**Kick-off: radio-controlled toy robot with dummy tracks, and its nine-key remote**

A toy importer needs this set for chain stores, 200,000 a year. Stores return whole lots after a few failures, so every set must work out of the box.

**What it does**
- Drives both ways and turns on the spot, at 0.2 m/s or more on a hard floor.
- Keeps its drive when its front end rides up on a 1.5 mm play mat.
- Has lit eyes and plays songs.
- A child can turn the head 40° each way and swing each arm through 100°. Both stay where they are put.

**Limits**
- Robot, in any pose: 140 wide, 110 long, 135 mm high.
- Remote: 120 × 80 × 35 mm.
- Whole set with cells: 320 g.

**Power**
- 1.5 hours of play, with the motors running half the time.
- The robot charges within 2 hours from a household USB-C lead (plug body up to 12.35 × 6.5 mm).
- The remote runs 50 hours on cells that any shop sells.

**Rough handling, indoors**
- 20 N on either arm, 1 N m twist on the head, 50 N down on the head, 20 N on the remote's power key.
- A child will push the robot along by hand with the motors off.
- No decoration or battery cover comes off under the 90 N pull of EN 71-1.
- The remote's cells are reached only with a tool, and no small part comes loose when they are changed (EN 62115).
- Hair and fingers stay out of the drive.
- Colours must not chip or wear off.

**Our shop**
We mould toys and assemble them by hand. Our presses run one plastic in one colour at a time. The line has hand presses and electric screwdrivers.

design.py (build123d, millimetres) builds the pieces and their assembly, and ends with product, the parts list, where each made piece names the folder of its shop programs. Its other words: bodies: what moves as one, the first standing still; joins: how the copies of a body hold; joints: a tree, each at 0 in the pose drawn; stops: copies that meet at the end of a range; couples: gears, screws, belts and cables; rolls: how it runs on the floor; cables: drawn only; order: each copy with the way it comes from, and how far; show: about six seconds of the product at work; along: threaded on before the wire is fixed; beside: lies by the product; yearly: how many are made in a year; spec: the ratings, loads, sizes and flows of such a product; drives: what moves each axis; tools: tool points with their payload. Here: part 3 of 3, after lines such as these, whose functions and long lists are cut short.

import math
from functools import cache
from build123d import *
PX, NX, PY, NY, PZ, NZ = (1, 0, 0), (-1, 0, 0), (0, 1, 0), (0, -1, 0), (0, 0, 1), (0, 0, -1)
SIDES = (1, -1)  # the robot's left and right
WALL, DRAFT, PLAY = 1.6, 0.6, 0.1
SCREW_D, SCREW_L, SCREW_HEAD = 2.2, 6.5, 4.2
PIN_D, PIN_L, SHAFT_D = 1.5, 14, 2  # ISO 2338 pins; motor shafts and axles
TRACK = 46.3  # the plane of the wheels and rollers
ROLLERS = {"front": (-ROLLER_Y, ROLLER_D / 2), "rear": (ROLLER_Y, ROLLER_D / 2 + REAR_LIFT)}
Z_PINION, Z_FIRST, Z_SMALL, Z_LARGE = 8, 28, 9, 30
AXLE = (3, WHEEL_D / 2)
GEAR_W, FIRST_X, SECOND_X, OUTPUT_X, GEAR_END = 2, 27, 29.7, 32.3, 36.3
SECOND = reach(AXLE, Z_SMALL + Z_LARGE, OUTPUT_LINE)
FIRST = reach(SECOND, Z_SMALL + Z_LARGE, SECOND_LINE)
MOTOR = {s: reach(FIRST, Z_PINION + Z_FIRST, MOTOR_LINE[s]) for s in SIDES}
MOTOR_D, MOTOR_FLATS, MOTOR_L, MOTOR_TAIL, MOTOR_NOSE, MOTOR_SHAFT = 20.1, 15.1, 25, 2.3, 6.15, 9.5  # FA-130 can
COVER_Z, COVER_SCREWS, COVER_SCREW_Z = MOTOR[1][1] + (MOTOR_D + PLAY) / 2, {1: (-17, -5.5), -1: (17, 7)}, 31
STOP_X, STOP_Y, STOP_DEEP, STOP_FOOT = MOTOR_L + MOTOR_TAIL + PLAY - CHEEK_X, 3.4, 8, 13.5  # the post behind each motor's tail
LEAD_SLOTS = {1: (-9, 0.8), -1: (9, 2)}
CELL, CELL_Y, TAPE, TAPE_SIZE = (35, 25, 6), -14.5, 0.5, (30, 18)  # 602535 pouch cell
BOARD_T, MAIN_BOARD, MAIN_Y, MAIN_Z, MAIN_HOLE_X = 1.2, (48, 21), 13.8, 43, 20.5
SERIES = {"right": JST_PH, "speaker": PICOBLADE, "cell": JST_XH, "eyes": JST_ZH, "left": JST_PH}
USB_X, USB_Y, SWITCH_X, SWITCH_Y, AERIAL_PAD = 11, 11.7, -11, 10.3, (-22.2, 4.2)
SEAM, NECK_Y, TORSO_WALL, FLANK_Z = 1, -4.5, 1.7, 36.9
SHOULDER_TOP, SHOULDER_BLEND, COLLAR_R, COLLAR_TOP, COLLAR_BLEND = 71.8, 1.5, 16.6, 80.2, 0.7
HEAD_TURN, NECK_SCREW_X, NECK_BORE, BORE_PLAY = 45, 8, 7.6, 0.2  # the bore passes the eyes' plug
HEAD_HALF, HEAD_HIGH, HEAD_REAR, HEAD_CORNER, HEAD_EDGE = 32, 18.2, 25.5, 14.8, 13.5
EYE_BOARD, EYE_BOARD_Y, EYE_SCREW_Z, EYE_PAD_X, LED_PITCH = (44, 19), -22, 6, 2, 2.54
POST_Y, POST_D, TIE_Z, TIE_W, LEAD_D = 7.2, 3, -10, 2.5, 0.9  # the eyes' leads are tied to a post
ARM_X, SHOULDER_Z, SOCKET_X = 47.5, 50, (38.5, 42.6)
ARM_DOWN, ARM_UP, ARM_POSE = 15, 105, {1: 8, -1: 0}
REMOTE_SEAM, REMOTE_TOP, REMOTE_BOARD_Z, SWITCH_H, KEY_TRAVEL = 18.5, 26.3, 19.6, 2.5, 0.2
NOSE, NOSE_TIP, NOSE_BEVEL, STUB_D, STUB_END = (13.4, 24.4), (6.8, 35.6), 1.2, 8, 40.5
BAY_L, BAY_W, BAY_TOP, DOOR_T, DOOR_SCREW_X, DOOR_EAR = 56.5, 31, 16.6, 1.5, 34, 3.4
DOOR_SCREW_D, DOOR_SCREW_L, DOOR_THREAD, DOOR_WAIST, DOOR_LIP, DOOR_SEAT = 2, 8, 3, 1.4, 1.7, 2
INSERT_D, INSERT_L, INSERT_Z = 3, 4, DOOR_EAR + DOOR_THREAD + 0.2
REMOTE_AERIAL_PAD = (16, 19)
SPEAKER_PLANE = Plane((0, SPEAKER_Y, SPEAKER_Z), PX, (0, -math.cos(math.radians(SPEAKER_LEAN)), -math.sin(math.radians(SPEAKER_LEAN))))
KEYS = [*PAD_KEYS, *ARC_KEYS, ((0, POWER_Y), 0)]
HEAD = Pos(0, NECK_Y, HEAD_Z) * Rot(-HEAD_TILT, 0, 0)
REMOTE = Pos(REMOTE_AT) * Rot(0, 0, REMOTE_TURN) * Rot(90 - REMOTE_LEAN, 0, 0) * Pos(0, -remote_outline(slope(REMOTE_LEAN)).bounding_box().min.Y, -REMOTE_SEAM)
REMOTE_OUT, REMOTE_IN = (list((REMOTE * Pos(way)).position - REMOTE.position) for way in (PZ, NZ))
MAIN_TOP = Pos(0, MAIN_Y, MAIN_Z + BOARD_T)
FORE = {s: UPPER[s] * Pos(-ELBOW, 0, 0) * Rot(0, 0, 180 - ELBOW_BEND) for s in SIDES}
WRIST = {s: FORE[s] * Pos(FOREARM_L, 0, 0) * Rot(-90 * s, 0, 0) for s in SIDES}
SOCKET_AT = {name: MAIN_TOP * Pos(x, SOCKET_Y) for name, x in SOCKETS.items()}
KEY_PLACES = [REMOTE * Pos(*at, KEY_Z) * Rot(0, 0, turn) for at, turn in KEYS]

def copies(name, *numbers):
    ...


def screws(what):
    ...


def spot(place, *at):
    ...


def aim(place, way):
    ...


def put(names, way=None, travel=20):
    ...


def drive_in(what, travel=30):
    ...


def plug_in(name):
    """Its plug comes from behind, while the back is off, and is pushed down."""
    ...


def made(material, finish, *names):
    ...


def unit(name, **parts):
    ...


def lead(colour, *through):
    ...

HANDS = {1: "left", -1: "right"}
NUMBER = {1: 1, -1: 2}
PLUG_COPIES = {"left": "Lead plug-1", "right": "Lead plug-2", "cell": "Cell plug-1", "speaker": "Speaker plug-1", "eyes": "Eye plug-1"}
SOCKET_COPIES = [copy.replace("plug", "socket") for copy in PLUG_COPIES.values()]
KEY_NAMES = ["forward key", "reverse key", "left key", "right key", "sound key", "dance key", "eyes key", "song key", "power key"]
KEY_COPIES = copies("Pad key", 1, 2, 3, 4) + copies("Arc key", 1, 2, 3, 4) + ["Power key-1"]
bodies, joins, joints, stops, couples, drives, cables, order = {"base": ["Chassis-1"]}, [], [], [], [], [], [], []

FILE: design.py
for s, side in HANDS.items():
    n, Side, out = NUMBER[s], side.capitalize(), (s, 0, 0)
    motor, shaft, pinion, first, second, output, axle, wheel, tyre = (f"{name}-{n}" for name in ("Motor", "Motor shaft", "Pinion", "First gear", "Second gear", "Output gear", "Axle", "Drive wheel", "Tyre"))
    wall, shell, upper_arm, cap, fore, hand = f"{Side} pod wall-1", f"{Side} pod shell-1", f"{Side} upper arm-1", f"{Side} arm cap-1", f"Forearm-{n}", f"{Side} hand-1"
    pair = (2 * n - 1, 2 * n)
    gear_pins, roller_pins, rollers = copies("Pin", *pair), copies("Pin", *(k + 4 for k in pair)), copies("Roller", *pair)
    trims = copies("Large wheel trim", *pair) + copies("Upper roller trim", *pair) + copies("Bogie trim", *pair) + [f"Middle roller trim-{n}"]
    turning = {"wheel": (AXLE, [tyre, wheel, axle, output]), "second gear": (SECOND, [second]), "first gear": (FIRST, [first]), "rotor": (MOTOR[s], [shaft, pinion]),
               **{f"{end} roller": (at, [copy]) for (end, at), copy in zip(ROLLERS.items(), rollers)}}
    for name, (at, members) in turning.items():  # axles, pins and teeth are greased as they go in, which is no step of the order
        bodies[f"{side} {name}"] = members
        joints.append({"name": f"{side} {name}", "type": "hinge", "on": "base", "moves": f"{side} {name}", "at": [s * (FIRST_X if "gear" in name or name == "rotor" else TRACK), *at], "axis": PX})
    couples += [{"follows": f"{side} second gear", "drive": f"{side} wheel", "ratio": -Z_LARGE / Z_SMALL, "between": [second, output]},
                {"follows": f"{side} first gear", "drive": f"{side} second gear", "ratio": -Z_LARGE / Z_SMALL, "between": [first, second]},
                {"follows": f"{side} rotor", "drive": f"{side} first gear", "ratio": -Z_FIRST / Z_PINION, "between": [pinion, first]}]
    # Behind its bridge and fuse the motor gives 0.7 mN m at its rating and 1.8 at stall, times 38.9 at 73%; on a hard floor it runs at 8,550 rpm, which gives 1,320 degrees a second
    drives.append({"joint": f"{side} wheel", "by": [motor, shaft], "rated": 0.02, "peak": 0.05, "speed": 1320})
    bodies[f"{side} arm"] = [upper_arm, cap, fore, hand]
    swing = [-ARM_DOWN - ARM_POSE[s], ARM_UP - ARM_POSE[s]]
    joints.append({"name": f"{side} shoulder", "type": "hinge", "on": "base", "moves": f"{side} arm", "at": [s * SOCKET_X[1], SEAM, SHOULDER_Z], "axis": NX, "range": swing, "holds_by": [f"Friction pad-{n}", upper_arm]})
    stops += [{"joint": f"{side} shoulder", "at": end, "between": [upper_arm, "Torso back-1"]} for end in swing]
    joins += [[pinion, shaft, "press"], [output, axle, "press"], [wheel, axle, "press"],
              *([pin, seat, "press"] for pin in gear_pins for seat in ("Chassis-1", wall)),
              [tyre, wheel, "press"],  # stretched over the rim's bead
              *([t, shell, "glue"] for t in trims),
              [cap, upper_arm, "glue"], [fore, upper_arm, "glue"], [fore, cap, "glue"], [hand, fore, "glue"], [f"Eye LED-{n}", "Eye board-1", "solder"]]
    order += [{"group": f"{side} motor", "steps": [put([motor, shaft]), put(pinion, out, 10)]},
              {"group": f"{side} axle", "steps": [put(axle), put(output, (-s, 0, 0), 5)]},
              {"group": f"{side} wheel", "steps": [put(wheel), put(tyre, out, 10)]},
              # The wheel is pressed on while the wall is still off the chassis, with the axle's inner end on an anvil
              {"group": f"{side} wall", "steps": [put(wall), put(roller_pins, out, 10), put(f"@{side} axle", (-s, 0, 0), 28), put(f"@{side} wheel", out, 20)]},
              {"group": f"{side} arm", "steps": [put(upper_arm), put(fore, out, 10), put(cap, out, 10), put(hand, aim(FORE[s], PX), 8)]}]
    order += [put("Chassis-1")] * (s > 0)
    order += [put(gear_pins, out, 14), {"put": [f"@{side} motor"], "path": [[-s * (MOTOR_SHAFT + 0.2), 0, 0], [0, 0, 30]]}, put(first, out, 14), put(second, out, 14), put(f"@{side} wall", out, 14),
              drive_in(f"{side} wall"), put(rollers, out, 10), put(shell, out, 30), drive_in(f"{side} shell"), put(trims, out, 8)]

HEAD_UP, HEAD_BACK = aim(HEAD, PZ), aim(HEAD, PY)
bodies["head"] = ["Neck-1", "Head bottom-1", "Head top-1", "Face plate-1", "Eye board-1", "Cable tie-1", *(c for name in ("Eye lens", "Reflector", "Eye LED", "Ear") for c in copies(name, 1, 2)),
                  *screws("eye board"), *screws("neck"), *screws("head")]
bodies["slider"] = ["Power slider-1"]
joints += [{"name": "neck", "type": "hinge", "on": "base", "moves": "head", "at": [0, NECK_Y, COLLAR_TOP], "axis": PZ, "range": [-HEAD_TURN, HEAD_TURN], "holds_by": ["Neck pad-1", "Neck-1"]},
           {"name": "power switch", "type": "slide", "on": "base", "moves": "slider", "at": spot(MAIN_TOP, SWITCH_X, SWITCH_Y, 2.2), "axis": NX, "range": [0, 2], "holds_by": ["Power slider-1", "Power switch-1"]}]
stops += [{"joint": "neck", "at": s * HEAD_TURN, "between": ["Neck-1", "Torso back-1"]} for s in SIDES]
for k, (name, copy) in enumerate(zip(KEY_NAMES, KEY_COPIES), 1):
    bodies[name] = [copy, f"Tact button-{k}"]  # the key only stands on the button, whose dome lifts both
    joints.append({"name": name, "type": "slide", "on": "base", "moves": name, "at": spot(KEY_PLACES[k - 1]), "axis": REMOTE_IN, "range": [0, KEY_TRAVEL], "holds_by": [f"Tact button-{k}", f"Tact switch-{k}"]})
    joins.append([f"Tact switch-{k}", "Remote board-1", "solder"])
PAD_COPIES = ["Friction pad-1", "Friction pad-2", "Neck pad-1"]
CONTACTS = ["Cell terminal-1", "Cell terminal-2", "Cell bridge-1"]
joins += [["Foam tape-1", "Motor cover-1", "glue"], ["Lithium cell-1", "Foam tape-1", "glue"], *([c, "Torso back-1", "glue"] for c in ("Speaker-1", *PAD_COPIES)),
          ["Cable tie-1", "Head bottom-1", "tie"], ["Door insert-1", "Remote back-1", "press"],
          *([c, "Main board-1", "solder"] for c in (*SOCKET_COPIES, "Charging socket-1", "Power switch-1")),
          *([p, c, "press"] for p, c in zip(PLUG_COPIES.values(), SOCKET_COPIES)),  # held by their contacts and ribs, and pulled off by hand
          *([c, "Remote board-1", "solder"] for c in (*CONTACTS, "Remote LED-1")), ["Cell spring-1", "Cell bridge-1", "solder"], ["Cell spring-2", "Cell terminal-2", "solder"]]
order += [
    put("Motor cover-1", PZ, 20), drive_in("cover", 40), put("Foam tape-1", PZ), put("Lithium cell-1", PZ),
    {"group": "main board", "steps": [put("Main board-1"), put([*SOCKET_COPIES, "Charging socket-1"], PZ, 10), put(["Power switch-1", "Power slider-1"], PZ, 10)]},
    put("@main board", PZ), drive_in("main board"), plug_in("left"), plug_in("right"),
    {"group": "eye board", "steps": [put("Eye board-1"), put(copies("Eye LED", 1, 2), aim(HEAD, NY), 10)]},
    {"group": "face", "steps": [put("Face plate-1"), put(copies("Eye lens", 1, 2), HEAD_BACK), put(copies("Reflector", 1, 2), HEAD_BACK), put("@eye board", HEAD_BACK), drive_in("eye board")]},
    {"group": "head", "steps": [put("Head bottom-1"), put("Neck-1", aim(HEAD, NZ), 10), drive_in("neck"), put("@face", HEAD_UP), {"put": ["Cable tie-1"], "in_place": "tied"},
                                put(copies("Ear", 1, 2), HEAD_UP, 25), put("Head top-1", HEAD_UP), drive_in("head")]},
    {"group": "back", "steps": [put("Torso back-1"), put("Speaker-1", NY, 45), put(PAD_COPIES, NY, 30)]},
    # The robot now lies face down in a nest: head and arms rest in the chest's seats, and the back, which carries the pads, comes down on them and is screwed from above
    put("Torso front-1", NY, 55), put("@head", PY, 60), plug_in("eyes"), put("@left arm", PY, 60), put("@right arm", PY, 60), plug_in("speaker"), plug_in("cell"),
    put("@back", PY, 60), drive_in("torso", 50), drive_in("back"),
    {"group": "remote board", "steps": [put("Remote board-1"), put("Remote LED-1", REMOTE_OUT, 10), *(put([f"Tact switch-{k}", f"Tact button-{k}"], REMOTE_OUT, 10) for k in range(1, len(KEYS) + 1))]},
    {"group": "bridge", "steps": [put("Cell bridge-1"), put("Cell spring-1", aim(REMOTE, NX), 5)]},
    {"group": "minus", "steps": [put("Cell terminal-2"), put("Cell spring-2", aim(REMOTE, PX), 5)]},
    {"group": "remote back", "steps": [put("Remote back-1"), put("Door insert-1", REMOTE_OUT), put("@remote board", REMOTE_OUT), drive_in("remote board"),
                                       *(put(name, REMOTE_IN, 25) for name in ("@bridge", "@minus", "Cell terminal-1"))]},
    # The front lies face down, and each key hangs in its hole by its flange until the back comes down on them
    {"group": "remote", "steps": [put("Remote front-1"), put(KEY_COPIES, REMOTE_IN), put("@remote back", REMOTE_IN), drive_in("remote"), put(copies("AA cell", 1, 2), REMOTE_IN),
                                  {"put": ["Battery door-1"], "turn": {"at": spot(REMOTE, -BAY_L / 2 - 1.3, 0, WALL), "axis": aim(REMOTE, PY), "angle": 15}, "path": [aim(REMOTE, (2, 0, -0.6)), aim(REMOTE, (0, 0, -15))]},
                                  put("Door screw-1", REMOTE_IN, 30)]},
    put("@remote", PZ, 40),
]

# Rails. Robot: the protected cell gives 3.7 V and 2.5 A at most to the main board, through a MOSFET that the power switch turns on; the USB-C socket gives 5 V and 0.4 A to its charger,
# which lights a red lamp while it charges and a green one when the cell is full. The controller senses those 5 V, and does not drive while the lead is in.
# Each motor (0.2 A running) hangs on its own DRV8837 bridge of 1.8 A and a PTC fuse (0.3 A hold, 0.6 A trip), by a red and a black lead of 28 AWG. With 5 ohm in that loop a jammed motor
# takes 0.74 A (0.84 A on a full cell), and its fuse cuts it. The controller brakes for 0.1 s before it reverses, and ramps each start over 0.3 s, so that the cell gives 2 A at most.
# The speaker hangs on the voice chip's push-pull pair through 10 ohm (0.23 A and 0.44 W at most, no direct current), and the eye board (15 mA) on a transistor, each by a pair of leads.
# There is no brake, encoder or stop button: the motors stop when no key is heard, and the switch cuts all but the charger.
# Remote: two AA cells give 3 V and 30 mA to its board, through the contacts' tabs and a MOSFET that blocks reversed cells.
# Each board has an aerial wire of a quarter wave, open at its tip. The speaker's leads have a loop, so that the back can be tipped away


def pole(name, t):
    """Where a lead leaves its plug."""
    return spot(SOCKET_AT[name], t * SERIES[name][0] / 2, 0, SERIES[name][4])


def arch(x, y, z, r):
    """A lead rises ahead of the main board and bends over into its plug."""
    return ("base", (x, y - 2 * r, z), PZ), ("base", (x, y - r, z + r), PY), ("base", (x, y, z), NZ)


for colour, t in (("red", -1), ("black", 1)):
    for s, side in HANDS.items():
        (y, z), (slot_x, slot_y) = MOTOR[s], LEAD_SLOTS[s]
        cables.append(lead(colour, ("base", (-s * 2.6, y, z - t * 7), (-s, 0, 0)), ("base", (-s * (STOP_X + STOP_DEEP + 1.1), y + s * STOP_Y, z + 2.5 - t * 3), (0, s, 0.6)),
                           ("base", (slot_x - s * 2, slot_y + s * t * 0.6, COVER_Z + 1.6), PZ), *arch(*pole(side, t), 3.4 - t * 0.3)))
    x, y, z = pole("cell", t)
    cables.append(lead(colour, ("base", (x, CELL_Y + CELL[1] / 2, COVER_Z + 5), PY), ("base", (x, y - 6, COVER_Z + 8.2), PZ), *arch(x, y, z, 3)))
    x, y, z = pole("speaker", t)
    cables.append(lead(colour, ("base", (x, y, z), PZ), ("base", (x, 3.6, z + 4.5), NY), ("base", (x, -4, z + 10), PZ), ("base", (8 + t, 1, z + 14.3), PY),
                       ("base", spot(SPEAKER_PLANE.location, 8 + t, -3, 2.45 - t * 0.2), aim(SPEAKER_PLANE.location, (0, -1, -0.5)))))
    cables.append(lead(colour, ("base", pole("eyes", t), PZ), ("base", (-8 + t, -3, 60.5 + t), NY), ("base", (-t * 0.8, NECK_Y - 2, 71), PZ),
                       ("head", spot(HEAD, -t * 0.6, 1.2, -HEAD_HIGH + 1), HEAD_UP), ("head", spot(HEAD, -t * 0.5, POST_Y - (POST_D + LEAD_D) / 2, TIE_Z), HEAD_UP),
                       ("head", spot(HEAD, -t * EYE_PAD_X, -8, 0), aim(HEAD, NY)), ("head", spot(HEAD, -t * EYE_PAD_X, EYE_BOARD_Y + BOARD_T, 0), aim(HEAD, NY))))
cables += [lead("white", ("base", spot(MAIN_TOP, *AERIAL_PAD, 0), PZ), ("base", (-20, 12, 58), (0, -0.6, 0.8)), ("base", (-18, -1.5, 64), NY)),
           lead("white", ("base", spot(REMOTE, *REMOTE_AERIAL_PAD, REMOTE_BOARD_Z), REMOTE_IN), ("base", spot(REMOTE, 11.5, 20, 15.4), aim(REMOTE, (-0.9, 0.3, 0))),
                ("base", spot(REMOTE, 0, STUB_END - 2, REMOTE_SEAM), aim(REMOTE, PY)))]

product = {
    "name": "Radio-controlled toy robot with dummy tracks, and its remote",
    "yearly": 200000,
    "pieces": {
        **made("ABS", "#1496f5 plastic", "Torso front", "Torso back", "Head top", "Head bottom"),
        **made("ABS", "#222224 plastic", "Chassis", "Motor cover", "Left pod shell", "Right pod shell", "Left pod wall", "Right pod wall", "Neck", "Face plate", "Ear",
               "Left upper arm", "Right upper arm", "Left arm cap", "Right arm cap", "Forearm", "Left hand", "Right hand"),
        **made("ABS", "#e4e6ee plastic", "Large wheel trim", "Upper roller trim", "Middle roller trim", "Bogie trim"),
        **made("ABS", "white plastic", "Remote front", "Remote back", "Battery door"),
        **made("ABS", "#28c0ff plastic", "Reflector"),
        **made("ABS", "#3a3a3c plastic", "Pad key", "Arc key", "Power key"),
        **made("PC", "#30c8ff clear plastic", "Eye lens"),
        **made("acetal (POM)", "white plastic", "Pinion", "First gear", "Second gear", "Output gear"),
        **made("acetal (POM)", "black plastic", "Roller", "Drive wheel"),
        **made("TPE", "black rubber", "Tyre"),
        **made("cold-heading steel C10C", "nickel", "Axle"),
        **made("steel DC01", "nickel", "Cell terminal", "Cell bridge"),
        **made("spring steel", "nickel", "Cell spring"),
        **made("foam", "white foam", "Foam tape", "Neck pad"),
        **made("rubber", "black rubber", "Friction pad"),
        **made("FR4", "green", "Main board", "Eye board", "Remote board"),
        **unit("130-size brushed DC motor 3.7 V 0.55 W, 10500 rpm free, 0.9 A at stall, with knurled shaft and suppressor capacitor", Motor=("zinc steel", 15), Motor_shaft=("steel", 0.8)),
        **unit("slide switch OS102011MA1Q, SPDT, right angle, 0.1 A", Power_switch=("steel", 0.5), Power_slider=("black plastic", 0.1)),
        **unit("tactile switch 4.2 x 3.2 x 2.5, 1.6 N", Tact_switch=("steel", 0.06), Tact_button=("black plastic", 0.01)),
        **unit("lithium polymer cell 602535, 3.7 V 500 mAh, with protection circuit and PTC thermistor", Lithium_cell=("aluminium", 11)),
        **unit("film speaker 23 mm, 8 ohm 0.5 W", Speaker=("steel", 3)),
        **unit("USB-C socket, 6 pins, 5 V", Charging_socket=("steel", 0.6)),
        **unit("JST PH socket, 2 ways, 2 A", Lead_socket=("white plastic", 0.15)),
        **unit("JST PH plug, 2 ways, 2 A", Lead_plug=("white plastic", 0.1)),
        **unit("JST XH socket, 2 ways, 3 A", Cell_socket=("white plastic", 0.25)),
        **unit("JST XH plug, 2 ways, 3 A", Cell_plug=("white plastic", 0.2)),
        **unit("Molex PicoBlade socket, 2 ways, 1 A", Speaker_socket=("white plastic", 0.06)),
        **unit("Molex PicoBlade plug, 2 ways, 1 A", Speaker_plug=("white plastic", 0.04)),
        **unit("JST ZH socket, 2 ways, 1 A", Eye_socket=("white plastic", 0.07)),
        **unit("JST ZH plug, 2 ways, 1 A", Eye_plug=("white plastic", 0.05)),
        **unit("blue LED lamp 5 mm, 3 V 8 mA", Eye_LED=("#20c0ff clear plastic", 0.3)),
        **unit("red LED lamp 3 mm, 2 V 2 mA", Remote_LED=("#a01010 plastic", 0.15)),
        **unit("nylon cable tie 2.5 x 60", Cable_tie=("white plastic", 0.1)),
        "AA cell": {"bought": "CELL AA", "grams": 23},
        "Pin": {"bought": f"ISO2338 {PIN_D}x{PIN_L}"},
        "Door screw": {"bought": f"captive pan head screw M{DOOR_SCREW_D}x{DOOR_SCREW_L}, cross recess, waisted shank", "finish": "nickel", "grams": 0.22,
                       "threads": [{"male": True, "d": DOOR_SCREW_D, "pitch": 0.4, "from": [0, 0, DOOR_THREAD - DOOR_SCREW_L], "to": [0, 0, -DOOR_SCREW_L]}]},
        "Door insert": {"bought": f"INSERT M{DOOR_SCREW_D}x{INSERT_L}"},
        "Screw": {"bought": f"TAPPING {SCREW_D}x{SCREW_L}"},
    },
    "bodies": bodies,
    "joins": joins,
    "joints": joints,
    "stops": stops,
    "couples": couples,
    "drives": drives,
    "rolls": {"along": NY, "wheels": [["left wheel", "Tyre-1"], ["right wheel", "Tyre-2"], ["left front roller", "Roller-1"], ["right front roller", "Roller-3"]]},
    "tools": [{"on": f"{side.capitalize()} hand-1", "at": spot(WRIST[s], 12, 2.6, 0), "payload_kg": 0} for s, side in HANDS.items()],  # the claws are ornaments
    "beside": ["Remote back-1"],
    "cables": cables,
    "order": order,
    "show": [{"move": {"power key": KEY_TRAVEL}, "light": True, "seconds": 0.4}, {"move": {"power key": 0, "reverse key": KEY_TRAVEL, "roll": -70}, "seconds": 1.2},
             {"move": {"reverse key": 0, "neck": -40, "right shoulder": 85}, "seconds": 1.1}, {"move": {"neck": 40, "right shoulder": 10, "left shoulder": 80}, "seconds": 1.4},
             {"move": {"neck": 0, "right shoulder": 0, "left shoulder": 0}, "seconds": 0.9}, {"move": {"forward key": KEY_TRAVEL, "roll": 0}, "seconds": 1.2}],
    "spec": {"grams": 307, "volts": 3.7, "watts": 0.95, "run_hours": 1.5,
             "loads": [*({"joint": f"{side} shoulder", "newtons": 20} for side in HANDS.values()), {"joint": "neck", "newton_metres": 1},
                       {"joint": "power key", "newtons": 20}, {"on": "Head top-1", "newtons": 50, "way": NZ}]},
}
